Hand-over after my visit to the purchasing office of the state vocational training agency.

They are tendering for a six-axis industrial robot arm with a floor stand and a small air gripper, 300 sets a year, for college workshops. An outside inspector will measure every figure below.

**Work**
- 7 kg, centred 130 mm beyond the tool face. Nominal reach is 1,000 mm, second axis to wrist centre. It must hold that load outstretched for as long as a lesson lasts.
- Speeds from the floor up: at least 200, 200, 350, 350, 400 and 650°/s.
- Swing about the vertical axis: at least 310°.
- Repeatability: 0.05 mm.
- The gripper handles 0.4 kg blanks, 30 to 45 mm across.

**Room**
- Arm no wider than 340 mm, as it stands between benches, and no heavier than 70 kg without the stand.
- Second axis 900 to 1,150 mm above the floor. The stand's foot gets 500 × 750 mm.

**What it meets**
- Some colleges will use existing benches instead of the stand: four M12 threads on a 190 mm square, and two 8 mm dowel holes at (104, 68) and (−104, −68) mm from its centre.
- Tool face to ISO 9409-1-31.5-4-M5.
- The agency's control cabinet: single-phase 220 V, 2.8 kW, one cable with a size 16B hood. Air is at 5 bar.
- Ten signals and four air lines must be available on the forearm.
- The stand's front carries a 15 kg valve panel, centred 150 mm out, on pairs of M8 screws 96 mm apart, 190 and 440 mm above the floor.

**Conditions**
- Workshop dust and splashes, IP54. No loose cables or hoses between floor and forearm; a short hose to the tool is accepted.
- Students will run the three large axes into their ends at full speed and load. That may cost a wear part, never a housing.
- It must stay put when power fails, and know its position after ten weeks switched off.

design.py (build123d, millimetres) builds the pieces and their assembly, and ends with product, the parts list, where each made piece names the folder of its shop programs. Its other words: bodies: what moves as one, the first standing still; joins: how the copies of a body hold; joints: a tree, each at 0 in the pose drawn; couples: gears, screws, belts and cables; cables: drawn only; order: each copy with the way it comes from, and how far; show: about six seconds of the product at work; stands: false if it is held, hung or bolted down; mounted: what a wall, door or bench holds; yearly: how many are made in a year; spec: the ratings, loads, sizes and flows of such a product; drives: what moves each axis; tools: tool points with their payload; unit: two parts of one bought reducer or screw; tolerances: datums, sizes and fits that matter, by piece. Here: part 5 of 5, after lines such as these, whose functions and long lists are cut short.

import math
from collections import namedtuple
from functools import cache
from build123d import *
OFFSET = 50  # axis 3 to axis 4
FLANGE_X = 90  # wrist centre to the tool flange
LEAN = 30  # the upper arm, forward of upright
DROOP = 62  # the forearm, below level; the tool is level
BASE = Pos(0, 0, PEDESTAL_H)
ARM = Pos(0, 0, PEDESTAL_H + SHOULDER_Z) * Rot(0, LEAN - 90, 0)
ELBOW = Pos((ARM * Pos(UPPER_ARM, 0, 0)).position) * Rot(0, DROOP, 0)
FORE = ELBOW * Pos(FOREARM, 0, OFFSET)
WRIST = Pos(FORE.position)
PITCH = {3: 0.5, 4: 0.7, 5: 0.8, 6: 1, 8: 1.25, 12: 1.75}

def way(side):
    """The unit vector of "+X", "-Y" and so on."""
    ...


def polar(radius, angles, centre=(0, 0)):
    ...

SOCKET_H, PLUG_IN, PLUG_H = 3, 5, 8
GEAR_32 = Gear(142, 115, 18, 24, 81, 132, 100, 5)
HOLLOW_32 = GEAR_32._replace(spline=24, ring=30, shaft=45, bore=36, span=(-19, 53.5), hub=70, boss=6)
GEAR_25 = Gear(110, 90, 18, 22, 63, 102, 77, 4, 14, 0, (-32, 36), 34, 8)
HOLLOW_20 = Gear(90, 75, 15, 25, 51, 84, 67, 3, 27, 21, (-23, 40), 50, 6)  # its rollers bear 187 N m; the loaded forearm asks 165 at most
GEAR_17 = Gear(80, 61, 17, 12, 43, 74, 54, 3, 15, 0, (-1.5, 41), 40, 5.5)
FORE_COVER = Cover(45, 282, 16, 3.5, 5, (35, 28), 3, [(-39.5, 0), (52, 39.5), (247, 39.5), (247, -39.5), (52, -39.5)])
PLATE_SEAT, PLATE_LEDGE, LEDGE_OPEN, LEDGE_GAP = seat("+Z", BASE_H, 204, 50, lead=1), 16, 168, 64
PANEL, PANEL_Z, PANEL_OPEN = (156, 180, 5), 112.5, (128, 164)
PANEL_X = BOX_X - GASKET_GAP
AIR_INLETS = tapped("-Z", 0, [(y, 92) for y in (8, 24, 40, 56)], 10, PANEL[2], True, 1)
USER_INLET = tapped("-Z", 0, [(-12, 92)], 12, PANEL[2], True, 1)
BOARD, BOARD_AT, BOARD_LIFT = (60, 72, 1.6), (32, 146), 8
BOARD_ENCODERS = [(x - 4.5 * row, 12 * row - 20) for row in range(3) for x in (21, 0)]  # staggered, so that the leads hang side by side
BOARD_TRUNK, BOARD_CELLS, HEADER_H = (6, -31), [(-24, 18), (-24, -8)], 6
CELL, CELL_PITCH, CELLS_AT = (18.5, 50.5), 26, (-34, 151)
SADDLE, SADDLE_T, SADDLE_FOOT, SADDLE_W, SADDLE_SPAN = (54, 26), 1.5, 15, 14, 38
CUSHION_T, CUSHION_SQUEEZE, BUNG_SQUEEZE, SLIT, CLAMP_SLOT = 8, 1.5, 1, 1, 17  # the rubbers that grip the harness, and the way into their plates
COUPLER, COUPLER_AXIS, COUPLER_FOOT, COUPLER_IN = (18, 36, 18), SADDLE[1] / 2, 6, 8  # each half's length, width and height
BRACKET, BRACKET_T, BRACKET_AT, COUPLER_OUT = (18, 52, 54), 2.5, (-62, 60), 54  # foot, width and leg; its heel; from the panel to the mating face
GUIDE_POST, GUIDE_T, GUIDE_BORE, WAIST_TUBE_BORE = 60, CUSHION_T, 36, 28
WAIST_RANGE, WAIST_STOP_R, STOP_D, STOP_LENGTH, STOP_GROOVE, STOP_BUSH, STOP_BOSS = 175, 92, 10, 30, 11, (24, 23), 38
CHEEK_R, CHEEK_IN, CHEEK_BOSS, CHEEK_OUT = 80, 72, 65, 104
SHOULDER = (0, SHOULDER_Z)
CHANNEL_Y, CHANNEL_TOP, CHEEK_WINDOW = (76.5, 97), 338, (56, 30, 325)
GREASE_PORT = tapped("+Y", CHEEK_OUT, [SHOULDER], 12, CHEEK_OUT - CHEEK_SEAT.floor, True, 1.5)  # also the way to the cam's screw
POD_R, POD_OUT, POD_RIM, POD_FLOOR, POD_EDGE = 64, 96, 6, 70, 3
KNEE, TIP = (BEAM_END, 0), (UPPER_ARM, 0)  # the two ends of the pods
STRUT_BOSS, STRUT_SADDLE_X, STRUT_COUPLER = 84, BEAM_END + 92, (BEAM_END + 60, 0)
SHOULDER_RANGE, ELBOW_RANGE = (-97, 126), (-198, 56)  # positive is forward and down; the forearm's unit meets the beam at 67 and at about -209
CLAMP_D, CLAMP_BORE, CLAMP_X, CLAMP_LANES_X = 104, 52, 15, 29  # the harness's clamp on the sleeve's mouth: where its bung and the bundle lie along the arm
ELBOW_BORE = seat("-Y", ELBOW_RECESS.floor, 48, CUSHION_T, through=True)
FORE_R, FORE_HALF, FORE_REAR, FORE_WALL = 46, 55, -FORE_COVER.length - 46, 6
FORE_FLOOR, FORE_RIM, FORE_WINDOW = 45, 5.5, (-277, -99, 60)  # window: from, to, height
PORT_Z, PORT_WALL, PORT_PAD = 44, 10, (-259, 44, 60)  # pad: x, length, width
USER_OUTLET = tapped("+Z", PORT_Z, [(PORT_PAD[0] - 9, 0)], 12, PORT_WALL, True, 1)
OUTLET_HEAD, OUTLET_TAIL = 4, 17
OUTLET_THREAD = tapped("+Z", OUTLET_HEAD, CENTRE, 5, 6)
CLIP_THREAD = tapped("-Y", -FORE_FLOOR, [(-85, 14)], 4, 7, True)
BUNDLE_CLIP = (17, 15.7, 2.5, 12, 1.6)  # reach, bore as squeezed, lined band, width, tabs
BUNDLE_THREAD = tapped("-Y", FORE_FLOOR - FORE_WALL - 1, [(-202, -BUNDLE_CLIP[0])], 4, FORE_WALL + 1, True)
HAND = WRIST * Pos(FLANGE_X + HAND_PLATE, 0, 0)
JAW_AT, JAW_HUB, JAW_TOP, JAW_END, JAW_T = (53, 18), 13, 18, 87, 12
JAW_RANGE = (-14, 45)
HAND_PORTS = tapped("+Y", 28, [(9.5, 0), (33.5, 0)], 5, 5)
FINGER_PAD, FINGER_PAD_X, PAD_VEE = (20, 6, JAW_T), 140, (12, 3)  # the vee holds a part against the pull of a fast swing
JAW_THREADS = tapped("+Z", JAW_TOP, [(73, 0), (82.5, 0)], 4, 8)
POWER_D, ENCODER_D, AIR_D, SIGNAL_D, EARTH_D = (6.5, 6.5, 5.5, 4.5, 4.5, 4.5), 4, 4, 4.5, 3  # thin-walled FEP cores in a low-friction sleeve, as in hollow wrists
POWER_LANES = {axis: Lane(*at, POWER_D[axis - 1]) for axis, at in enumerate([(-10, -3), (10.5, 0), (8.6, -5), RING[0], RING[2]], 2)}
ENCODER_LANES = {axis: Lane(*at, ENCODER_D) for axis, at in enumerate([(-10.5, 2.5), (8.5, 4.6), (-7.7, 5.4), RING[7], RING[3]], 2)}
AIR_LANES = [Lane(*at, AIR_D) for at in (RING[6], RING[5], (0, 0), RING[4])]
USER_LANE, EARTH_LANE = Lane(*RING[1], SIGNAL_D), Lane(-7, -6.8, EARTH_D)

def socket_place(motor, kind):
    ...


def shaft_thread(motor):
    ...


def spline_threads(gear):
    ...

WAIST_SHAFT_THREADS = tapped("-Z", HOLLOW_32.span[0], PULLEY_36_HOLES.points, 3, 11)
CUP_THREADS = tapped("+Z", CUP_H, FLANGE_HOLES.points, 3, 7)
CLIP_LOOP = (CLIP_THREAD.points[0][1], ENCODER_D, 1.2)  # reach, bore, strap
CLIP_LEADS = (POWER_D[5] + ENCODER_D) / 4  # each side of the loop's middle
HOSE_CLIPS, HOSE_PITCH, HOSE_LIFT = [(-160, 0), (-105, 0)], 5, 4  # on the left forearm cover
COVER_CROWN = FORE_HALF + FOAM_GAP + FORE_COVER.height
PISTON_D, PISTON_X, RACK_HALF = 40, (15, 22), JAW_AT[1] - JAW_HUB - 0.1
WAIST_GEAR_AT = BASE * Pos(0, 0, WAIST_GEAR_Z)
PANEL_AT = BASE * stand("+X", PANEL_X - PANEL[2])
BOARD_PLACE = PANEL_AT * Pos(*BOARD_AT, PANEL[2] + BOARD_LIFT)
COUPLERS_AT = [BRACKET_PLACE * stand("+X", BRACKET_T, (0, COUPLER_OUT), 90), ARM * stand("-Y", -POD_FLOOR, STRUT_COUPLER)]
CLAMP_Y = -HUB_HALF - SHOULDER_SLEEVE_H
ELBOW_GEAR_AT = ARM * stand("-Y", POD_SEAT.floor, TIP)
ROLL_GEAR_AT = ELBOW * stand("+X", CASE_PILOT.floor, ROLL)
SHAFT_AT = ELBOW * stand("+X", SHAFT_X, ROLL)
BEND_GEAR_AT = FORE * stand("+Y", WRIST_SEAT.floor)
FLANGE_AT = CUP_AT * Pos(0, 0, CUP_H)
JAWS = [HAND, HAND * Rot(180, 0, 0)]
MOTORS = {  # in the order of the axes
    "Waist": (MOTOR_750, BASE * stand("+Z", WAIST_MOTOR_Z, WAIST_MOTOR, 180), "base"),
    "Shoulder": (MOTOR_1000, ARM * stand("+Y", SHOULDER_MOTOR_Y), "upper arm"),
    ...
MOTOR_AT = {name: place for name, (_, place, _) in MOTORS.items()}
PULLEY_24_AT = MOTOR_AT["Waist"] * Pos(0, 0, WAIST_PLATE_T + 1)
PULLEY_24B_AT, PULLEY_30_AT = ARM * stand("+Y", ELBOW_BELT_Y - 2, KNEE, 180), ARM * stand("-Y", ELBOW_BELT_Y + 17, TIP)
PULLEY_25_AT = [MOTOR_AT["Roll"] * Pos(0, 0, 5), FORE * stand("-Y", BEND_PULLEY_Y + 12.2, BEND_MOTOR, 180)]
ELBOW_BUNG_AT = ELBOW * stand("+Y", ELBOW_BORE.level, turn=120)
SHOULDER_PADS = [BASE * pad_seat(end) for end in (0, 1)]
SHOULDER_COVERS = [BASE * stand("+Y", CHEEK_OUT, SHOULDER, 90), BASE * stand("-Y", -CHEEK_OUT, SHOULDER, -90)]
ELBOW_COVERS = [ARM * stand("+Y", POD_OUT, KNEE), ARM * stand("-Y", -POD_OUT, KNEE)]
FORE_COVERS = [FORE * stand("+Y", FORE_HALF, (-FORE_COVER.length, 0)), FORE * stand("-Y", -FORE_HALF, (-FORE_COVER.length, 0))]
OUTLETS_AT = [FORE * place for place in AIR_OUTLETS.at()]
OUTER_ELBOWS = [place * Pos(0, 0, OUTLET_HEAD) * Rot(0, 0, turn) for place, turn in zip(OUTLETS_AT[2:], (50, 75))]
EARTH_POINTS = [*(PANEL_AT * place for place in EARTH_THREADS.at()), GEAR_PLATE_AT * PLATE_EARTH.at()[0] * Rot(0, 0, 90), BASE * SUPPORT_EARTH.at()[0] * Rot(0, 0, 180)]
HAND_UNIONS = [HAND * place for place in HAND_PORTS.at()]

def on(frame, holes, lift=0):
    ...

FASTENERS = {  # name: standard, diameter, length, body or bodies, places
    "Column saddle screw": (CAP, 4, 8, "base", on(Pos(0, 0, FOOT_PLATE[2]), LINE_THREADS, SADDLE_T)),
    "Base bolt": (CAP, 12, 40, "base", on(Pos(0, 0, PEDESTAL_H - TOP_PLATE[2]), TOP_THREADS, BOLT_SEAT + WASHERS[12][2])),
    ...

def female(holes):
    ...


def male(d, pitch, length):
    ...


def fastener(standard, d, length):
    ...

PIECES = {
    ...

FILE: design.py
    "Base washer": {"bought": "ISO7089 M12"}, "Waist plate washer": {"bought": "ISO7089 M8"}, "Jack nut": {"bought": "ISO4035 M5"}, "Roll plate washer": {"bought": "ISO7089 M4"},
    **{name: fastener(*row[:3]) for name, row in FASTENERS.items()},
}
for name, threads in {
    "Waist circular spline": female(spline_threads(HOLLOW_32)), "Shoulder circular spline": female(spline_threads(GEAR_32)), "Elbow circular spline": female(spline_threads(GEAR_25)),
    "Roll circular spline": female(spline_threads(HOLLOW_20)), "Bend circular spline": female(spline_threads(GEAR_17)), "Flange flexspline": female(CUP_THREADS),
    "Waist wave generator": female(WAIST_SHAFT_THREADS), "Gripper body": female(HAND_PORTS), "Gripper jaw": female(JAW_THREADS),
    **{f"{name} rotor": female(shaft_thread(motor)) for name, (motor, *_) in MOTORS.items()}, "Grease plug": male(GREASE_PORT.d, GREASE_PORT.pitch, GREASE_PORT.depth),
    "User socket": male(12, 1, PORT_WALL), "Air inlet": male(10, 1, 5), "Air outlet": male(10, 1, PORT_WALL) + female(OUTLET_THREAD), "Lifting plug": male(12, PITCH[12], 10),
    "Air elbow": male(5, PITCH[5], 4), "Air union": male(5, PITCH[5], 4), "Air blank": male(5, PITCH[5], 4),
}.items():
    PIECES[name]["threads"] = threads

COUNT = {"Gusset": 4, "Pad": 2, "Base washer": 4, "Air inlet": 4, "Board standoff": 4, "Backup cell": 2, "Waist standoff": 2, "Harness standoff": 2, "Roll standoff": 2, "Air blank": 2, "Air union": 2,
         "Air outlet": 4, "Air elbow": 2, "Hose clip": 2, "Waist buffer": 2, "Elbow buffer": 2, "Shoulder pad": 2, "Roll plate washer": 2, "Waist plate washer": 4, "Waist plate spring": 4, "Jack nut": 2,
         **{f"{link} {kind}": 2 for link in ("Shoulder", "Elbow", "Forearm") for kind in ("cover", "gasket")}, **{name: len(row[4]) for name, row in FASTENERS.items()}}


def copies(*names):
    """All copies of those pieces; a name with its number stands for itself."""
    return [copy for name in names for copy in ([name] if "-" in name else [f"{name}-{k + 1}" for k in range(COUNT.get(name, 1))])]


def numbered(name, *numbers):
    return [f"{name}-{k}" for k in numbers]


def plugs(axis):
    return [f"Power plug-{axis}", f"Encoder plug-{axis}"]


BODIES = {
    "base": [],
    "turret": copies("Turret", "Waist flexspline", "Waist cable tube", "Shoulder flexspline", "Hat O ring", "Grease plug", "Shoulder support", "Shoulder outer ring", "Shoulder seal",
                     "Shoulder gasket", "Shoulder cover", "Cheek clamp", "Grommet-2", "Stop bush", "Shoulder pad", "Earth lug-4", "Lock washer-4"),
    "upper arm": copies("Upper arm", "Shoulder adapter", "Shoulder circular spline", "Spline O ring", "Pilot O ring", "Shoulder motor", "Shoulder sleeve", "Shoulder inner ring", "Elbow circular spline",
                        "Elbow motor", "Elbow motor plate", "Elbow belt", "Elbow support", "Elbow outer ring", "Elbow seal", "Elbow gasket", "Elbow cover", "Saddle-1", "Elbow cushion",
                        "Elbow buffer", "Lifting plug", "Shoulder clamp", "Shoulder bung", "Coupler socket-2", "Coupler plug-2", *plugs(2), *plugs(3)),
    "elbow": copies("Elbow housing", "Elbow flexspline", "Elbow sleeve", "Elbow inner ring", "Elbow lid", "Lid gasket", "Gear housing", "Roll circular spline", "Roll seal",
                    "Roll standoff", "Roll motor plate", "Roll motor", "Roll belt", "Roll plate washer", "Elbow bung", *plugs(4)),
    "forearm": copies("Forearm", "Forearm shaft", "Roll flexspline", "Roll cable tube", "Forearm gasket", "Forearm cover", "User socket-2", "Air outlet", "Air elbow", "Hose clip", "Clip standoff", "Bundle clip",
                      "Air blank", "Cable clip", "Bend flexspline", "Bend motor plate", "Bend motor", "Bend belt", "Wrist sleeve", "Bend inner ring", *plugs(5)),
    "wrist": copies("Wrist body", "Bend circular spline", "Bend outer ring", "Wrist cap", "Cap gasket", "Wrist adapter", "Small O ring-1", "Flange motor", "Flange circular spline", "Cup O ring", "Nose", "Nose seal",
                    "Wrist cable tube", "Wrist bung", *plugs(6)),
    "flange": copies("Tool flange", "Flange flexspline", "Small O ring-2", "Gripper adapter", "Gripper body", "Air union"),
    "upper jaw": ["Gripper jaw-1", "Finger-1", "Finger pad-1"], "lower jaw": ["Gripper jaw-2", "Finger-2", "Finger pad-2"], "piston": ["Gripper piston-1"],
    "waist input": ["Waist wave generator-1", "Pulley 36-1"], "waist rotor": ["Waist rotor-1", "Pulley 24-1"],
    "shoulder rotor": ["Shoulder rotor-1", "Shoulder wave generator-1"],
    "elbow input": ["Elbow wave generator-1", "Pulley 30-1"], "elbow rotor": ["Elbow rotor-1", "Pulley 24B-1"],
    "roll input": ["Roll wave generator-1", "Pulley 40-1"], "roll rotor": ["Roll rotor-1", "Pulley 25-1"],
    "bend input": ["Bend wave generator-1", "Pulley 40B-1"], "bend rotor": ["Bend rotor-1", "Pulley 25-2"],
    "flange rotor": ["Flange rotor-1", "Flange wave generator-1"],
}
for name, (*_, body, places) in FASTENERS.items():
    for copy, carrier in zip(copies(name), [body] * len(places) if isinstance(body, str) else body):
        BODIES[carrier].append(copy)


def direction(frame, side):
    return (frame * Pos(way(side))).position - frame.position


def hinge(name, on_body, moves, frame, side, limits=None):
    return {"name": name, "type": "hinge", "on": on_body, "moves": moves, "at": frame.position, "axis": direction(frame, side), **({"range": list(limits)} if limits else {})}


# The controller keeps these ranges. Waist, shoulder and elbow also meet their buffers, about half a degree further on.
JOINTS = [
    hinge("waist", "base", "turret", WAIST_GEAR_AT * Pos(0, 0, HOLLOW_32.spline), "+Z", (-WAIST_RANGE, WAIST_RANGE)),
    hinge("shoulder", "turret", "upper arm", ARM, "+Y", [a - LEAN for a in SHOULDER_RANGE]),
    hinge("elbow", "upper arm", "elbow", ELBOW, "+Y", [a - DROOP + LEAN for a in ELBOW_RANGE]),
    hinge("roll", "elbow", "forearm", SHAFT_AT, "+Z", (-180, 180)),
    hinge("bend", "forearm", "wrist", FORE, "+Y", (DROOP - 120, DROOP + 120)),
    hinge("flange", "wrist", "flange", FLANGE_AT, "+Z", (-360, 360)),
    hinge("grip", "flange", "upper jaw", JAWS[0] * Pos(JAW_AT[0], 0, JAW_AT[1]), "-Y", JAW_RANGE),
    hinge("lower jaw", "flange", "lower jaw", JAWS[1] * Pos(JAW_AT[0], 0, JAW_AT[1]), "-Y"),
    {"name": "piston", "type": "slide", "on": "flange", "moves": "piston", "at": (HAND * Pos(PISTON_X[1], 0, 0)).position, "axis": direction(HAND, "+X"),
     "range": [math.radians(a) * JAW_HUB for a in JAW_RANGE]},
    hinge("waist input", "base", "waist input", WAIST_GEAR_AT, "+Z"),
    hinge("elbow input", "upper arm", "elbow input", ELBOW_GEAR_AT, "-Z"),
    hinge("roll input", "elbow", "roll input", ROLL_GEAR_AT, "+Z"),
    hinge("bend input", "forearm", "bend input", BEND_GEAR_AT, "+Z"),
    *[hinge(f"{name.lower()} rotor", body, f"{name.lower()} rotor", place, "+Z") for name, (_, place, body) in MOTORS.items()],
]


def geared(name, follower, ratio, output):
    return {"follows": f"{name.lower()} {follower}", "drive": name.lower(), "ratio": ratio, "between": [f"{name} wave generator-1", f"{name} {output}-1"], "unit": True}


def belted(name, motor_pulley, gear_pulley):
    return {"follows": f"{name.lower()} rotor", "drive": f"{name.lower()} input", "between": [motor_pulley, gear_pulley], "belt": f"{name} belt-1"}


def drive(name, rated, peak, speed):
    return {"joint": name.lower(), "by": [f"{name} motor-1", f"{name} rotor-1"], "rated": rated, "peak": peak, "speed": speed, "brake": True}


def put(frame, side, travel, *names):
    return {"put": [c for name in names for c in ([name] if name[0] == "@" else copies(name))], "from": direction(frame, side), "travel": travel}


def first(*names):
    return {"put": copies(*names)}


def group(name, *steps):
    return {"group": name, "steps": list(steps)}


def screwed(name, *numbers):
    """The screws of one name, or those of them that are numbered, each along its own axis."""
    _, _, length, _, places = FASTENERS[name]
    return put(places[numbers[0] - 1 if numbers else 0], "+Z", length + 50, *(numbered(name, *numbers) if numbers else [name]))


def wound(name):
    """An endless belt is slipped over its slackened pulleys and tensioned by sliding the motor."""
    return {"put": copies(name), "in_place": "wound"}


def gear_parts(name):
    return f"{name} circular spline", f"{name} flexspline", f"{name} wave generator"


def motor_unit(name, plate, pulley_place, pulley, set_screw):
    """A motor with its plate and pulley, built on the bench."""
    return group(f"{name.lower()} motor", first(f"{name} motor", f"{name} rotor"), put(MOTOR_AT[name], "+Z", 40, plate), screwed(f"{name} motor screw"),
                 put(MOTOR_AT[name], "+Z", 40, pulley), put(pulley_place, "+X", 30, set_screw))


def plugged(name, travel=8):
    motor, place, _ = MOTORS[name]
    return put(place * socket_place(motor, "power"), "+Z", travel, *plugs(list(MOTORS).index(name) + 1))


def covered(link, places, screws):
    return [step for k, place in enumerate(places) for step in (
        put(place, "+Z", 60, f"{link} gasket-{k + 1}"), put(place, "+Z", 60, f"{link} cover-{k + 1}"), screwed(f"{link} cover screw", *range(k * screws + 1, (k + 1) * screws + 1)))]


def coupled(k):
    place = COUPLERS_AT[k - 1]
    return [put(place, "+Z", 40, f"Coupler socket-{k}"), screwed("Coupler screw", 2 * k - 1, 2 * k), put(place, "+X", 12, f"Coupler plug-{k}")]


def earthed(k):
    return [put(EARTH_POINTS[k - 1], "+Z", 15, f"{name}-{k}") for name in ("Earth lug", "Lock washer")] + [screwed("Earth screw", k)]


FOREARM_STEPS = [
    first("Forearm"),
    put(FORE, "+Z", 25, "User socket-2", "Air outlet"), put(FORE, "+Z", 20, "Air blank", "Air elbow"), put(FORE, "-Y", 110, "Clip standoff"),
    group("wrist body", first("Wrist body"), put(WRIST, "-X", 20, "Cap gasket"), put(WRIST, "-X", 20, "Wrist cap"), screwed("Wrist cap screw")), put(FORE, "+X", 120, "@wrist body"),
    put(FORE, "+Y", 50, *gear_parts("Bend")), screwed("Bend hat screw"), screwed("Bend spline screw"), put(FORE, "-Y", 50, "Wrist cable tube"),
    group("wrist sleeve", first("Wrist sleeve"), put(FORE, "+Y", 20, "Bend inner ring", "Bend outer ring")), put(FORE, "-Y", 40, "@wrist sleeve"), screwed("Wrist sleeve screw"),
    group("flange motor", first("Flange motor", "Flange rotor"), put(WRIST, "+X", 30, "Small O ring-1"), put(WRIST, "+X", 30, "Wrist adapter"), screwed("Flange motor screw")), put(WRIST, "+X", 110, "@flange motor"),
    put(WRIST, "+X", 30, "Cup O ring"), put(WRIST, "+X", 30, *gear_parts("Flange")), screwed("Flange cam screw"),
    put(WRIST, "+X", 20, "Small O ring-2"), group("tool flange", first("Tool flange"), screwed("Tool dowel")), put(WRIST, "+X", 20, "@tool flange"), screwed("Tool flange screw"),
    group("nose", first("Nose"), put(WRIST, "+X", 15, "Nose seal")), put(WRIST, "+X", 40, "@nose"), screwed("Nose screw"), put(FORE, "-Y", 50, *plugs(6)), put(FORE, "-Y", 30, "Wrist bung"),
    put(FORE, "+Y", 20, "Pulley 40B-1"), {**screwed("Gear pulley set screw", 2), "travel": 12},
    motor_unit("Bend", "Bend motor plate", PULLEY_25_AT[1], "Pulley 25-2", "Motor pulley set screw-2"), put(FORE, "+Y", 110, "@bend motor"), screwed("Bend plate screw"),
    wound("Bend belt"), plugged("Bend"), put(FORE, "-Y", 80, "Cable clip", "Bundle clip"), screwed("Clip screw"),
    group("shaft", first("Forearm shaft"), put(FORE, "+X", 20, "Roll seal"), put(FORE, "+X", 90, "Roll cable tube")),
    # The gear housing slides over the gear and is pressed onto the seal, which a split ring round the forearm's neck backs.
    put(FORE, "-X", 20, "@shaft"), screwed("Neck screw"), put(FORE, "-X", 70, *gear_parts("Roll")), screwed("Roll hat screw"), put(FORE, "-X", 90, "Gear housing"), screwed("Roll spline screw"),
    put(FORE, "-X", 20, "Roll standoff"), put(FORE, "-X", 20, "Pulley 40-1"), {**screwed("Gear pulley set screw", 1), "travel": 10},
    motor_unit("Roll", "Roll motor plate", PULLEY_25_AT[0], "Pulley 25-1", "Motor pulley set screw-1"), put(FORE, "-X", 30, "@roll motor"), put(FORE, "-X", 30, "Roll plate washer"), screwed("Roll plate screw"),
    wound("Roll belt"), plugged("Roll"), *covered("Forearm", FORE_COVERS, len(FORE_COVER.screws)), put(FORE, "+Y", 10, "Hose clip")]
ARM_STEPS = [
    first("Base"), put(BASE, "-Y", 10, "Type plate"),
    group("gear plate", first("Gear plate"), put(BASE, "-Z", 20, "Waist standoff"), screwed("Waist block screw"), *earthed(3)), put(BASE, "+Z", 80, "@gear plate"), screwed("Gear plate screw"),
    group("waist ring", first("Waist ring"), put(BASE, "+Z", 20, "Waist seal"), put(BASE, "+Z", 25, "Waist buffer"), put(BASE, "+Z", 25, "Stop dog")),
    put(BASE, "+Z", 20, "@waist ring"), screwed("Waist ring screw"), screwed("Waist ring dowel"),
    group("turret", first("Turret"), put(BASE, "-Z", 40, "Stop bush"), screwed("Waist stop pin"), screwed("Shoulder support dowel"), *[put(place, "+Z", 15, f"Shoulder pad-{k + 1}") for k, place in enumerate(SHOULDER_PADS)],
          put(BASE, "-Z", 20, "Waist cable tube"), put(BASE, "-Z", 100, *gear_parts("Waist")), screwed("Waist hat screw")),
    put(BASE, "+Z", 90, "@turret"), screwed("Waist spline screw"), put(BASE, "-Z", 170, "Pulley 36"), screwed("Waist pulley screw"),
    motor_unit("Waist", "Waist motor plate", PULLEY_24_AT, "Pulley 24", "Waist set screw"),
    {"put": ["@waist motor"], "path": [[0, 0, -3], [16, 0, 0], [0, 0, -25], [24, 0, 0], [0, 0, -150]]}, put(BASE, "-Z", 30, "Waist plate washer"), put(BASE, "-Z", 30, "Waist plate spring"), screwed("Waist plate screw"),
    wound("Waist belt"), put(BASE, "-X", 60, "Tension bar"), screwed("Tension bar screw"), screwed("Jack screw"), put(BASE, "-X", 50, "Jack nut"), plugged("Waist", 60),
    put(BASE, "-Z", 190, "Harness standoff"), group("harness plate", first("Harness plate"), put(BASE, "-Z", 20, "Grommet-1")), put(BASE, "-Z", 120, "@harness plate"), screwed("Harness plate screw"),
    put(BASE, "-Y", 180, "Hat O ring"), put(BASE, "-Y", 180, *gear_parts("Shoulder")), screwed("Shoulder hat screw"), put(BASE, "-Y", 130, "Spline O ring"),
    group("upper arm", first("Upper arm"), put(ARM, "+Y", 40, "Shoulder adapter"), screwed("Adapter screw"), screwed("Elbow support dowel"), put(ARM, "+Z", 20, "Lifting plug")), put(ARM, "-Y", 60, "@upper arm"), screwed("Shoulder spline screw"),
    group("shoulder motor", first("Shoulder motor", "Shoulder rotor"), put(ARM, "+Y", 40, "Pilot O ring")), put(ARM, "-Y", 165, "@shoulder motor"), screwed("Shoulder motor screw"),
    screwed("Shoulder cam screw"), put(ARM, "+Y", 20, "Grease plug"), put(ARM, "-Y", 30, "Shoulder sleeve"), screwed("Shoulder sleeve screw"),
    group("shoulder support", first("Shoulder support"), put(ARM, "+Y", 40, "Shoulder inner ring", "Shoulder outer ring"), put(ARM, "+Y", 30, "Shoulder seal")),
    put(ARM, "-Y", 50, "@shoulder support"), screwed("Shoulder support screw"), *earthed(4),
    group("elbow housing", first("Elbow housing"), screwed("Elbow stop pin"), screwed("Gear housing dowel"), put(ARM, "+Y", 30, *gear_parts("Elbow")), screwed("Elbow hat screw"),
          put(ARM, "-Y", 20, "Elbow sleeve"), screwed("Elbow sleeve screw")), put(ARM, "-Y", 70, "@elbow housing"), screwed("Elbow spline screw"),
    group("elbow support", first("Elbow support"), put(ARM, "+Y", 30, "Elbow inner ring", "Elbow outer ring"), put(ARM, "+Y", 20, "Elbow seal"), put(ARM, "+Y", 20, "Elbow buffer")),
    put(ARM, "-Y", 40, "@elbow support"), screwed("Elbow support screw"), put(ARM, "-Y", 60, "Elbow bung"), put(ARM, "+Y", 30, "Pulley 30"), {**screwed("Elbow gear set screw"), "travel": 16},
    motor_unit("Elbow", "Elbow motor plate", PULLEY_24B_AT, "Pulley 24B", "Elbow motor set screw"), put(ARM, "+Y", 140, "@elbow motor"), screwed("Elbow plate screw"), wound("Elbow belt"),
    group("forearm", *FOREARM_STEPS), put(FORE, "+X", 130, "@forearm"), screwed("Gear housing screw"),
    put(ELBOW, "-X", 20, "Lid gasket"), put(ELBOW, "-X", 20, "Elbow lid"), screwed("Lid screw"),
    plugged("Shoulder", 40), group("shoulder clamp", first("Shoulder clamp"), put(ARM, "-Y", 20, "Shoulder bung")), put(ARM, "-Y", 30, "@shoulder clamp"), screwed("Shoulder clamp screw"),
    group("cheek clamp", first("Cheek clamp"), put(BASE, "-Y", 20, "Grommet-2")), put(BASE, "-Y", 30, "@cheek clamp"), screwed("Cheek clamp screw"),
    plugged("Elbow", 80), *coupled(2), put(ARM, "-Y", 40, "Elbow cushion"), put(ARM, "-Y", 40, "Saddle-1"), screwed("Elbow saddle screw"),
    *covered("Shoulder", SHOULDER_COVERS, 4), *covered("Elbow", ELBOW_COVERS, 4),
    group("panel", first("Connector panel"), put(BASE, "-X", 20, "Base socket"), screwed("Socket screw"), put(BASE, "-X", 25, "Air inlet", "User socket-1"), put(BASE, "+X", 15, "Board standoff"),
          *earthed(1), *earthed(2), put(BASE, "+X", 15, "Battery board"), screwed("Board screw"), put(BASE, "+X", 20, "Coupler bracket"), screwed("Bracket screw"), *coupled(1)),
    put(BASE, "-X", 15, "Panel gasket"), put(BASE, "-X", 80, "@panel"), screwed("Panel screw"),
    group("hatch", first("Battery hatch"), group("cells", first("Cell holder"), put(BASE, "-Y", 40, "Backup cell")), put(BASE, "+X", 30, "@cells"), put(BASE, "+X", 35, "Saddle-2"), screwed("Cell screw")),
    put(BASE, "-X", 15, "Hatch gasket"), put(BASE, "-X", 35, "@hatch"), screwed("Hatch screw"), put(BASE, "-Z", 15, "Bottom gasket"), put(BASE, "-Z", 15, "Bottom plate"), screwed("Bottom screw"), screwed("Base dowel")]
ORDER = [
    first("Foot plate"), put(BASE, "+Z", 30, "Column"), put(BASE, "+Y", 30, "Gusset-1", "Gusset-2"), put(BASE, "-Y", 30, "Gusset-3", "Gusset-4"), put(BASE, "+X", 20, "Pad"), put(BASE, "+Z", 30, "Top plate"),
    put(BASE, "-X", 40, *numbered("Saddle", 3, 4, 5)), screwed("Column saddle screw"),
    group("arm", *ARM_STEPS), put(BASE, "+Z", 40, "@arm"), put(BASE, "-X", 30, "Base plug"),
    *[{"put": numbered(name, *pair), "path": [[0, 0, 60], [0, y, 0]]} for name in ("Base washer", "Base bolt") for pair, y in (((1, 2), 250), ((3, 4), -250))],
    put(HAND, "+X", 20, "Gripper adapter"), screwed("Gripper adapter screw"),
    group("gripper", first("Gripper body", "Gripper piston", "Gripper jaw-1", "Gripper jaw-2"),
          *[step for k, jaw in enumerate(JAWS) for step in (put(jaw, "+Z", 30, f"Finger-{k + 1}"), screwed("Finger screw", 2 * k + 1, 2 * k + 2), put(jaw, "-Z", 10, f"Finger pad-{k + 1}"))]),
    put(HAND, "+X", 20, "@gripper"), screwed("Gripper screw"), put(HAND, "+Y", 20, "Air union")]

JOINS = [
    # fillet welds, MAG
    ["Column-1", "Foot plate-1", "weld"], ["Top plate-1", "Column-1", "weld"], *[[pad, "Column-1", "weld"] for pad in copies("Pad")],
    *[[gusset, other, "weld"] for gusset in copies("Gusset") for other in ("Column-1", "Foot plate-1")],
    *[[cell, "Cell holder-1", "press"] for cell in copies("Backup cell")],
    ["Type plate-1", "Base-1", "glue"], ["Finger pad-1", "Finger-1", "glue"], ["Finger pad-2", "Finger-2", "glue"],
    ["Shoulder outer ring-1", "Shoulder support-1", "glue"],
    *[[copy, host + "-1", "glue"] for name, host in (("Shoulder pad", "Turret"), ("Hose clip", "Forearm cover"), ("Waist buffer", "Waist ring"), ("Elbow buffer", "Elbow support")) for copy in copies(name)],
    # lip seals are sold oversize and drawn as fitted; the machined joints between housings also take flange sealant
    *[[f"{a}-1", f"{b}-1", "press"] for a, b in (
        ("Waist seal", "Waist ring"), ("Waist cable tube", "Turret"), ("Stop bush", "Turret"), ("Waist stop pin", "Stop bush"), ("Shoulder adapter", "Upper arm"), ("Shoulder seal", "Shoulder support"),
        ("Elbow outer ring", "Elbow support"), ("Elbow seal", "Elbow support"), ("Elbow stop pin", "Elbow housing"),
        ("Roll seal", "Gear housing"), ("Roll cable tube", "Forearm shaft"), ("Bend inner ring", "Wrist sleeve"),
        ("Wrist cable tube", "Wrist body"), ("Nose seal", "Nose"), ("Tool dowel", "Tool flange"),
        ("Grommet", "Harness plate"), ("Shoulder bung", "Shoulder clamp"), ("Elbow bung", "Elbow sleeve"), ("Wrist bung", "Wrist cable tube"))],
    *[[copy, host + "-1", "press"] for name, host in (("Base dowel", "Base"), ("Waist ring dowel", "Base"), ("Shoulder support dowel", "Turret"), ("Elbow support dowel", "Upper arm"),
                                                      ("Gear housing dowel", "Elbow housing")) for copy in copies(name)],
    ["Grommet-2", "Cheek clamp-1", "press"],
    # the plugs are pushed in and latch
    *[[plug, f"{name} motor-1", "press"] for k, name in enumerate(MOTORS) for plug in plugs(k + 1)],
    *[[f"Coupler plug-{k}", f"Coupler socket-{k}", "press"] for k in (1, 2)],
]

# The harness. It runs up the hollow axis 1 gear, up the right cheek, through the shoulder sleeve, the upper arm and the elbow support,
# through the elbow sleeve and the hollow axis 4 gear. It is gripped on both sides of every joint, and a loop between the grips keeps its twist under 360 degrees a metre.
# The plugs' housings go on after the cables are pulled in. It parts at the panel and in the elbow support, and the waist and roll belts pass over the plugs there.
def spots(body, frame, *points):
    return [(body, (frame * Pos(p)).position) for p in points]


def in_base(*points):
    return spots("base", BASE, *points)


def in_turret(*points):
    return spots("turret", BASE, *points)


def in_arm(*points):
    return spots("upper arm", ARM, *points)


def in_elbow(*points):
    return spots("elbow", ELBOW, *points)


def in_forearm(*points):
    return spots("forearm", FORE, *points)


def round_axis(centre, y, *points):
    return [(centre[0] + x, y, centre[1] + z) for x, z in points]


def rounded(corners_, radius):
    """A run as [body, point, direction] at the ends of its arcs, which are as near to that radius as there is room for."""
    points = [p for _, p in corners_]
    spans = [b - a for a, b in zip(points, points[1:])]
    ways = [span.normalized() for span in spans]
    turns = [0, *(math.tan(math.radians(a.get_angle(b)) / 2) for a, b in zip(ways, ways[1:])), 0]
    room = [span.length / max(a + b, 1e-6) for span, a, b in zip(spans, turns, turns[1:])]
    run = []
    for k, ((body, p), before, after) in enumerate(zip(corners_, ways[:1] + ways, ways + ways[-1:])):
        reach = turns[k] * min(radius, *room[max(k - 1, 0):k + 1])
        run += [[body, p - before * reach, before], [body, p + after * reach, after]]
    return joined(run)


def joined(run):
    return run[:1] + [b for a, b in zip(run, run[1:]) if (b[1] - a[1]).length > 1]


Leg = namedtuple("Leg", "first last corners")  # the way of the bundle's width at each end, and its centre line
SIDE_Y, SIDE_Z, GROMMET_Z = 50, BRACKET_AT[1], PLATE_SEAT.floor - GUIDE_POST
SHOULDER_LOOP_Y, ELBOW_LOOP_Y, POD_LANES_Y, BUNDLE_X = -131, -104, -POD_FLOOR - COUPLER_AXIS, BUNDLE_THREAD.points[0][0]
UP, FORWARD, ARM_BACK = way("+Z"), way("+X"), direction(ARM, "+Z")
# Half of the lines pass the waist motor on each side, and double back far enough to let the panel come 120 out.
RIGHT_LOOP, LEFT_LOOP = [Leg(UP, FORWARD, in_base((start, side * SIDE_Y, SIDE_Z), (-30, side * SIDE_Y, SIDE_Z), (74, side * (SIDE_Y + 6), SIDE_Z), (74, 0, SIDE_Z), (0, 0, SIDE_Z), (0, 0, GROMMET_Z - GUIDE_T)))
                         for side, start in ((-1, PANEL_X + COUPLER_OUT + COUPLER[0]), (1, -60))]
TRUNK = [
    Leg(FORWARD, -FORWARD, in_base((0, 0, GROMMET_Z)) + in_turret((0, 0, 262), (0, 60, 262), (-77, 60, 245), (-77, -22, 245), (0, -35, 257), (0, -85.5, 257), (0, -84, CHEEK_WINDOW[2]),
                                                                  (0, -CHEEK_OUT - CUSHION_T / 2, CHEEK_WINDOW[2]))),
    Leg(-FORWARD, ARM_BACK, in_turret((0, -CHEEK_OUT - CUSHION_T / 2, CHEEK_WINDOW[2]), (0, SHOULDER_LOOP_Y, CHEEK_WINDOW[2]),
                                      *round_axis(SHOULDER, SHOULDER_LOOP_Y, (0, -44), (52, -8), (52, 49), (-56, 49), (-56, -23)))
        + in_arm((-26.5, SHOULDER_LOOP_Y, 0), (CLAMP_LANES_X, SHOULDER_LOOP_Y, 0), (CLAMP_LANES_X, CLAMP_Y - CUSHION_T, 0))),
    Leg(ARM_BACK, ARM_BACK, in_arm((CLAMP_LANES_X, CLAMP_Y, 0), (CLAMP_LANES_X, -91, 0), (48.8, -75, 0), (49, -24, 0), (110, -28, 0), (150, -28, 0))),
    Leg(ARM_BACK, ARM_BACK, in_arm((150, -28, 0), (170, -28, 0), (240, -36, -13), (304, -36, -13), (304, POD_LANES_Y, -13), (345, POD_LANES_Y, 0), (STRUT_COUPLER[0] - COUPLER[0], POD_LANES_Y, 0)))]
TAIL_LEGS = [  # the forearm unit's own harness
    Leg(ARM_BACK, ARM_BACK, in_arm((STRUT_COUPLER[0] + COUPLER[0], POD_LANES_Y, 0), (STRUT_SADDLE_X + CUSHION_T / 2, POD_LANES_Y, 0))),
    Leg(ARM_BACK, direction(ELBOW_BUNG_AT, "+X"), in_arm((STRUT_SADDLE_X + CUSHION_T / 2, POD_LANES_Y, 0), (STRUT_SADDLE_X + 20, POD_LANES_Y, 0),
                                                         *round_axis(TIP, ELBOW_LOOP_Y, (-46, 42), (36, 42), (36, -43), (-50, -43), (-50, 0), (0, 0)))
        + in_elbow((0, ELBOW_BORE.level, 0))),
    Leg(direction(ELBOW_BUNG_AT, "+X"), way("+Y"), in_elbow((0, ELBOW_BORE.floor, 0), (0, -24, 0), (40, -16, 14), (40, 2, -40), (-40, 10, -40), (-38, 10, OFFSET), (22, 0, OFFSET), (50, 0, OFFSET))
        + in_forearm(*[(x, 0, 0) for x in range(-400, -200, 40)], (BUNDLE_X + BUNDLE_CLIP[3] / 2, 0, 0)))]


def lane(line, *legs):
    """One line's run along legs of the harness; each leg twists evenly from end to end."""
    run = []
    for leg in legs:
        centre, widths, lengths = rounded(leg.corners, 45), [leg.first], [0]
        for (_, a, before), (_, b, after) in zip(centre, centre[1:]):
            widths.append(widths[-1] - (before + after) * (widths[-1].dot(after) / (1 + before.dot(after))))
            lengths.append(lengths[-1] + (b - a).length)
        twist = math.atan2(centre[-1][2].dot(widths[-1].cross(leg.last)), widths[-1].dot(leg.last)) / lengths[-1]
        for (body, p, along), width, length in zip(centre, widths, lengths):
            width = width * math.cos(twist * length) + along.cross(width) * math.sin(twist * length)
            shift = width * line.u + along.cross(width) * line.v
            run.append([body, p + shift, (along + along.cross(shift) * twist).normalized()])
    return run


def cable(d, finish, corners_):
    return {"d": d, "finish": finish, "through": rounded(corners_, 3.2 * d)}


def laid(line, finish, run, start=(), end=(), reach=15):
    """A line of the harness, with the corners by which it joins and leaves the bundle; it keeps its direction for the reach."""
    (near, a, before), (far, b, after) = run[0], run[-1]
    head = rounded([*start, (near, a - before * 10), (near, a)], 3.2 * line.d) if start else []
    tail = rounded([(far, b), (far, b + after * reach), *end], 3.2 * line.d) if end else []
    return {"d": line.d, "finish": finish, "through": joined(head + run + tail)}


def into_plug(kind, axis, *reach):
    motor, place, body = list(MOTORS.values())[axis - 1]
    return spots(body, place * socket_place(motor, kind), *[(0, 0, PLUG_H + far) for far in (*reach, 0)])


def from_panel(y, z, inside, reach):
    return spots("base", PANEL_AT, (y, z, inside), (y, z, inside + reach))


def from_board(at, reach):
    return spots("base", BOARD_PLACE, (*at, BOARD[2] + HEADER_H), (*at, BOARD[2] + HEADER_H + reach))


def into_coupler(z, reach, y=0):
    return from_panel(BRACKET_AT[0] + BRACKET_T + COUPLER_AXIS + y, z, PANEL[2] + COUPLER_OUT - COUPLER[0], -reach)[::-1]


WRIST_CURL = [(9, -34), (-16, -29), (-24.5, -14.5), (-16, 0)]  # the end of a loop, turning in toward a plug on +X

def to_wrist(kind, x, side, radius, angles):
    """Out of the forearm's window and through the P-clip, then round axis 5 in a loop that opens and closes like a clock spring, and in through the wrist's bung."""
    clip_x, clip_y, z = CLIP_THREAD.points[0][0], -FORE_FLOOR - CLIP_LOOP[1] / 2 - CLIP_LOOP[2] - 0.2, side * CLIP_LEADS
    low, high = -FORE_HALF + 1, -FORE_HALF - 8
    loop = in_forearm(*[(u, low, v) for u, v in polar(radius, angles)])
    curl = spots("wrist", WRIST, *[(side * u, level, side * v) for (u, v), level in zip(WRIST_CURL, (low - 4, high, high, high))])
    return in_forearm((x, clip_y, z), (clip_x + 14, clip_y, z)) + loop + curl + into_plug(kind, 6, 32)


ORANGE, GREEN, BLACK, BLUE, YELLOW = "orange rubber", "green rubber", "black rubber", "blue plastic", "yellow plastic"


def power(axis, legs=4, short=None, **end):
    line = POWER_LANES[axis]
    return laid(line, ORANGE, lane(line, RIGHT_LOOP, *TRUNK[:legs])[:short], **end)


def encoder(axis, corner, legs=4, short=None, **end):
    line, at = ENCODER_LANES[axis], BOARD_ENCODERS[axis - 1]
    start = from_board(at, 13) + spots("base", BOARD_PLACE, (at[0], -42, BOARD[2] + HEADER_H + 13)) + in_base(corner)
    return laid(line, GREEN, lane(line, LEFT_LOOP, *TRUNK[:legs])[:short], start, **end)


def air(k, corner):
    return laid(AIR_LANES[k], BLUE, lane(AIR_LANES[k], LEFT_LOOP, *TRUNK), from_panel(*AIR_INLETS.points[k], 14, 10) + in_base(corner))


def tail(line, finish, end, reach, legs=3):
    return laid(line, finish, lane(line, *TAIL_LEGS[:legs]), end=end, reach=reach)


def to_outlet(k, reach, *corners_):
    return tail(AIR_LANES[k], BLUE, in_forearm(*corners_) + spots("forearm", OUTLETS_AT[k], (0, 0, -OUTLET_TAIL - 14), (0, 0, -OUTLET_TAIL)), reach)


def hose(line, turns=6, radius=17.5, pitch=9):
    """From the forearm's air outlet through the clips on the left cover, then as one of a twin spiral that pays out 0.4 m for axes 5 and 6"""
    y, z = COVER_CROWN + HOSE_LIFT, (0.5 - line) * HOSE_PITCH
    (rear, _), (front, _) = HOSE_CLIPS
    spiral = [(front + 34 + pitch * (k / 6 + line / 2), u, v) for k, (u, v) in enumerate(polar(radius, range(-120, 360 * turns + 61, 60), (y + radius, 0)))]
    return cable(AIR_D, "clear", spots("forearm", OUTER_ELBOWS[line], (12, 0, 7.5), (88 - 32 * line, 0, 7.5)) + in_forearm((rear - 22 - 4 * line, y, z), (front + 14, y, z), *spiral)
                 + spots("wrist", WRIST, (50, y + 5, 19 - 8 * line)) + spots("flange", HAND_UNIONS[line], (0, 0, y - 25 + 12 * line), (0, 0, 14)))


def from_lug(k, reach):
    return spots("turret" if k == 4 else "base", EARTH_POINTS[k - 1], (15, 0, 2), (15 + reach, 0, 2))


def cell_lead(cell, pole, finish):
    """From the cell's far end, over the saddle, to a header that faces the hatch; long enough to let the hatch come 60 out."""
    (x, y), side = BOARD_CELLS[cell], 1 - 2 * cell
    z, end, over = CELLS_AT[1] + side * CELL_PITCH / 2 + pole, CELLS_AT[0] - CELL[1] / 2, SADDLE[1] + 4
    return cable(1.2, finish, spots("base", PANEL_AT, (end, z, SADDLE[1] / 2), (end - 3.9, z, SADDLE[1] / 2), (end - 3.9, z, over), (-4, BOARD_AT[1] + y + pole, over))
                 + spots("base", BOARD_PLACE, (x - 12, y + pole, BOARD[2] + 2.5), (x - 6.3, y + pole, BOARD[2] + 2.5)))


# Supply: a cabinet of its own, 220 V single phase, 2.8 kW, which is left out. It holds the 16 A breaker, the mains filter and a fuse for each low-voltage rail.
# Its stop buttons open both main contactors and the drives' safe torque off, and drop the brake rail.
#   Motor rail  310 V DC link, six servo drives, phases and earth through the base socket's 16 A poles, the couplers and an orange cable to each power plug:
#               axis 1: 750 W, 4.2 A rated, 14 A peak and axis 2: 1000 W, 5.7 A, 15 A, 4 x 0.75 mm2; axis 3: 400 W, 2.8 A, 10 A, 4 x 0.5 mm2;
#               axes 4 and 5: 150 W, 1.5 A, 5.3 A and axis 6: 100 W, 1.3 A, 4.7 A, 4 x 0.25 mm2.
#   Brake rail  24 V 3 A, one relay output of each drive, a pair in the motor's cable: 0.42 A on axes 1 and 2, 0.32 A on axis 3, 0.25 A on axes 4 to 6. Without current the brakes hold.
#   Encoders    5 V 0.1 A, its 0 V and an RS-485 pair from each drive, kept apart, through the base socket and the grey cable to the battery board, then a green cable to each encoder plug.
#   Screens     from each encoder plug's seventh pole, through the coupler, to the board's screen plane, which its standoffs bond to the panel, and on through the grey cable to the drives.
#   Backup      two 3.6 V cells, each behind a diode and a resistor on the battery board, 10 uA an encoder, on a pair of each green cable.
#   User line   12 cores, 24 V 1.5 A, from the cabinet's I/O, socket to socket. Four air lines, 5 bar; two feed the gripper from a 5/2 valve
#               with pilot check valves, which keep the grip if the air fails; two are blanked.
#   Earth       1.5 mm2 from the base socket to the panel and on to the gear plate, and through axis 1 to the shoulder support, each on a screw of its own.
#               Base, pedestal and turret are bolted to these on bare machined faces; every other link is earthed by its motor's case, through its cable.
CABLES = [
    # on the panel
    *[cable(POWER_D[axis - 1], ORANGE, from_panel(-37, z, 6, 9) + into_coupler(z, 9)) for axis, z in ((2, 46), (5, 52), (6, 57), (4, 62), (3, 67.5))],
    cable(SIGNAL_D, BLACK, from_panel(*USER_INLET.points[0], PORT_WALL, 15.5) + into_coupler(73.5, 15.5)),
    cable(EARTH_D, YELLOW, from_panel(-37, 72.5, 6, 8) + into_coupler(70, 8, -6)),
    cable(EARTH_D, YELLOW, from_lug(1, 10) + spots("base", EARTH_POINTS[0], (25, 0, 22)) + from_panel(-11, 60, 6, 21)[::-1]),
    cable(7, "grey rubber", from_board(BOARD_TRUNK, 26) + from_panel(38, 48, 6, 35)[::-1]),
    # in the base, each with a service loop
    cable(POWER_D[0], ORANGE, from_panel(-24, 50, 6, 24) + in_base((-130, -26, 165), (-133, 22, 157)) + into_plug("power", 1, 21)),
    cable(ENCODER_D, GREEN, from_board(BOARD_ENCODERS[0], 13) + in_base((-133, 64, 100), (-30, 68, 90), (-30, 64, 36), (-132, 56, 36)) + into_plug("encoder", 1, 17)),
    cable(EARTH_D, YELLOW, from_lug(2, 10) + in_base((-138, -31, 96), (-110, -60, 98), (-60, -68, 96), (30, -84, 30), (70, -62, 40), (70, -45, 138)) + from_lug(3, 12)[::-1]),
    # from the base to the upper arm
    laid(EARTH_LANE, YELLOW, lane(EARTH_LANE, RIGHT_LOOP, TRUNK[0]) + lane(EARTH_LANE, TRUNK[1])[:2], end=from_lug(4, 8)[::-1], reach=10),
    power(2, 2, -3, end=into_plug("power", 2, 30), reach=19),
    power(3, 3, end=in_arm((200, -30, 14), (280, -30, 14)) + into_plug("power", 3, 43)),
    power(4), power(5), power(6),
    encoder(2, (-128, 48, 52), 2, -2, end=into_plug("encoder", 2), reach=20),
    encoder(3, (-98, 47, 80), 3, end=in_arm((200, -37, 7), (280, -37, 7)) + into_plug("encoder", 3, 23)),
    encoder(4, (-103, 37, 33)), encoder(5, (-128, 72, 67)), encoder(6, (-86, 57, 91)),
    laid(USER_LANE, BLACK, lane(USER_LANE, RIGHT_LOOP, *TRUNK)),
    air(0, (-100, 42, 56)), air(1, (-119, 36, 69)), air(2, (-100, 52, 61)), air(3, (-104, 36, 74)),
    # from the elbow support to the wrist
    tail(POWER_LANES[4], ORANGE, into_plug("power", 4, 21), 65, 2), tail(ENCODER_LANES[4], GREEN, into_plug("encoder", 4, 21), 65, 2),
    tail(POWER_LANES[5], ORANGE, into_plug("power", 5, 10), 22), tail(ENCODER_LANES[5], GREEN, into_plug("encoder", 5, 10), 22),
    tail(POWER_LANES[6], ORANGE, to_wrist("power", -159, 1, 35, (124, 78, 34)), 16), tail(ENCODER_LANES[6], GREEN, to_wrist("encoder", -179, -1, 30, range(120, -170, -45)), 16),
    tail(USER_LANE, BLACK, in_forearm((-182, -25, -38), (-233, -14, -2)) + spots("forearm", on(FORE, USER_OUTLET)[0], (0, 0, -PORT_WALL - 15), (0, 0, -PORT_WALL)), 23),
    to_outlet(0, 13, (-183, -30, 14)), to_outlet(1, 26, (-174, -21, 24)), to_outlet(2, 28, (-191, 16, 21)), to_outlet(3, 13, (-183, 30, 14)),
    hose(0), hose(1),
    *[cell_lead(cell, pole, finish) for cell in (0, 1) for pole, finish in ((-1, "red plastic"), (1, "black plastic"))],
]

product = {
    "name": "Six-axis industrial robot arm, 7 kg, 1000 mm, on its pedestal",
    "yearly": 300,
    "pieces": PIECES,
    "bodies": BODIES,
    "joins": JOINS,
    "joints": JOINTS,
    "couples": [
        geared("Waist", "input", -80, "flexspline"), belted("Waist", "Pulley 24-1", "Pulley 36-1"), geared("Shoulder", "rotor", 120, "flexspline"),
        geared("Elbow", "input", -80, "flexspline"), belted("Elbow", "Pulley 24B-1", "Pulley 30-1"), geared("Roll", "input", -50, "flexspline"), belted("Roll", "Pulley 25-1", "Pulley 40-1"),
        geared("Bend", "input", 51, "circular spline"), belted("Bend", "Pulley 25-2", "Pulley 40B-1"), geared("Flange", "rotor", -50, "flexspline"),
        {"follows": "piston", "drive": "grip", "ratio": math.radians(JAW_HUB), "between": ["Gripper piston-1", "Gripper jaw-1"], "unit": True},
        {"follows": "lower jaw", "drive": "piston", "ratio": 1 / math.radians(JAW_HUB), "between": ["Gripper jaw-2", "Gripper piston-1"], "unit": True}],
    # Rated: the motor's rated torque x ratio x 0.73, or x 0.55 for a sealed hollow gear and for the bend's, x 0.98 for a belt. Peak: the gear's limit. The gripper's are at 5 bar.
    "drives": [drive("Waist", 154, 395, 240), drive("Shoulder", 278, 459, 225), drive("Elbow", 90, 178, 407), drive("Roll", 20.5, 56, 389), drive("Bend", 20.9, 44, 487.5), drive("Flange", 11.6, 23, 765),
               {"joint": "grip", "by": ["Gripper body-1", "Gripper piston-1"], "rated": 6.8, "peak": 7.8, "speed": 400}],
    # The arm carries 7 kg on its flange, with the load's centre 130 out. The small gripper presses with 39 N a finger, ten times the weight of its 0.4 kg part.
    "tools": [{"on": "Tool flange-1", "at": (WRIST * Pos(FLANGE_X + 130, 0, 0)).position, "payload_kg": 7},
              {"on": "Gripper body-1", "at": (HAND * Pos(FINGER_PAD_X, 0, 0)).position, "payload_kg": 0.4}],
    "cables": CABLES,
    "order": ORDER,
    "tolerances": {"together": [["Base", "Waist ring"]]},
    "show": [
        {"move": {"shoulder": -10, "elbow": -25, "bend": 95, "grip": 45}, "seconds": 1},
        {"move": {"shoulder": 22, "elbow": -22, "bend": 90}, "seconds": 0.8}, {"move": {"grip": -5}, "seconds": 0.4},
        {"move": {"waist": -60, "shoulder": -35, "elbow": -40, "roll": 90, "bend": 20, "flange": 180}, "seconds": 1.3},
        {"move": {"waist": -110, "shoulder": 25, "elbow": -30, "roll": 0, "bend": 95, "flange": 90}, "seconds": 1.2}, {"move": {"grip": 45}, "seconds": 0.4},
        {"move": {"waist": 0, "shoulder": 0, "elbow": 0, "bend": 0, "flange": 0, "grip": 0}, "seconds": 1.3}],
    "stands": False, "mounted": ["Foot plate-1"],  # anchored to the floor
    "spec": {"grams": 59000 + 87000 + 700,
             "volts": 220, "watts": 2800, "ip": 54, "mates": [["Tool flange-1", "PCD 31.5"], ["Base-1", "holes 190"]],
             "flows": [{"of": "air", "bar": 5, "in": inlet.position, "out": (HAND * Pos(x, 12, 0)).position, "bore": 2} for inlet, (x, _) in zip(on(PANEL_AT, AIR_INLETS, 14)[2:], HAND_PORTS.points)]},
}
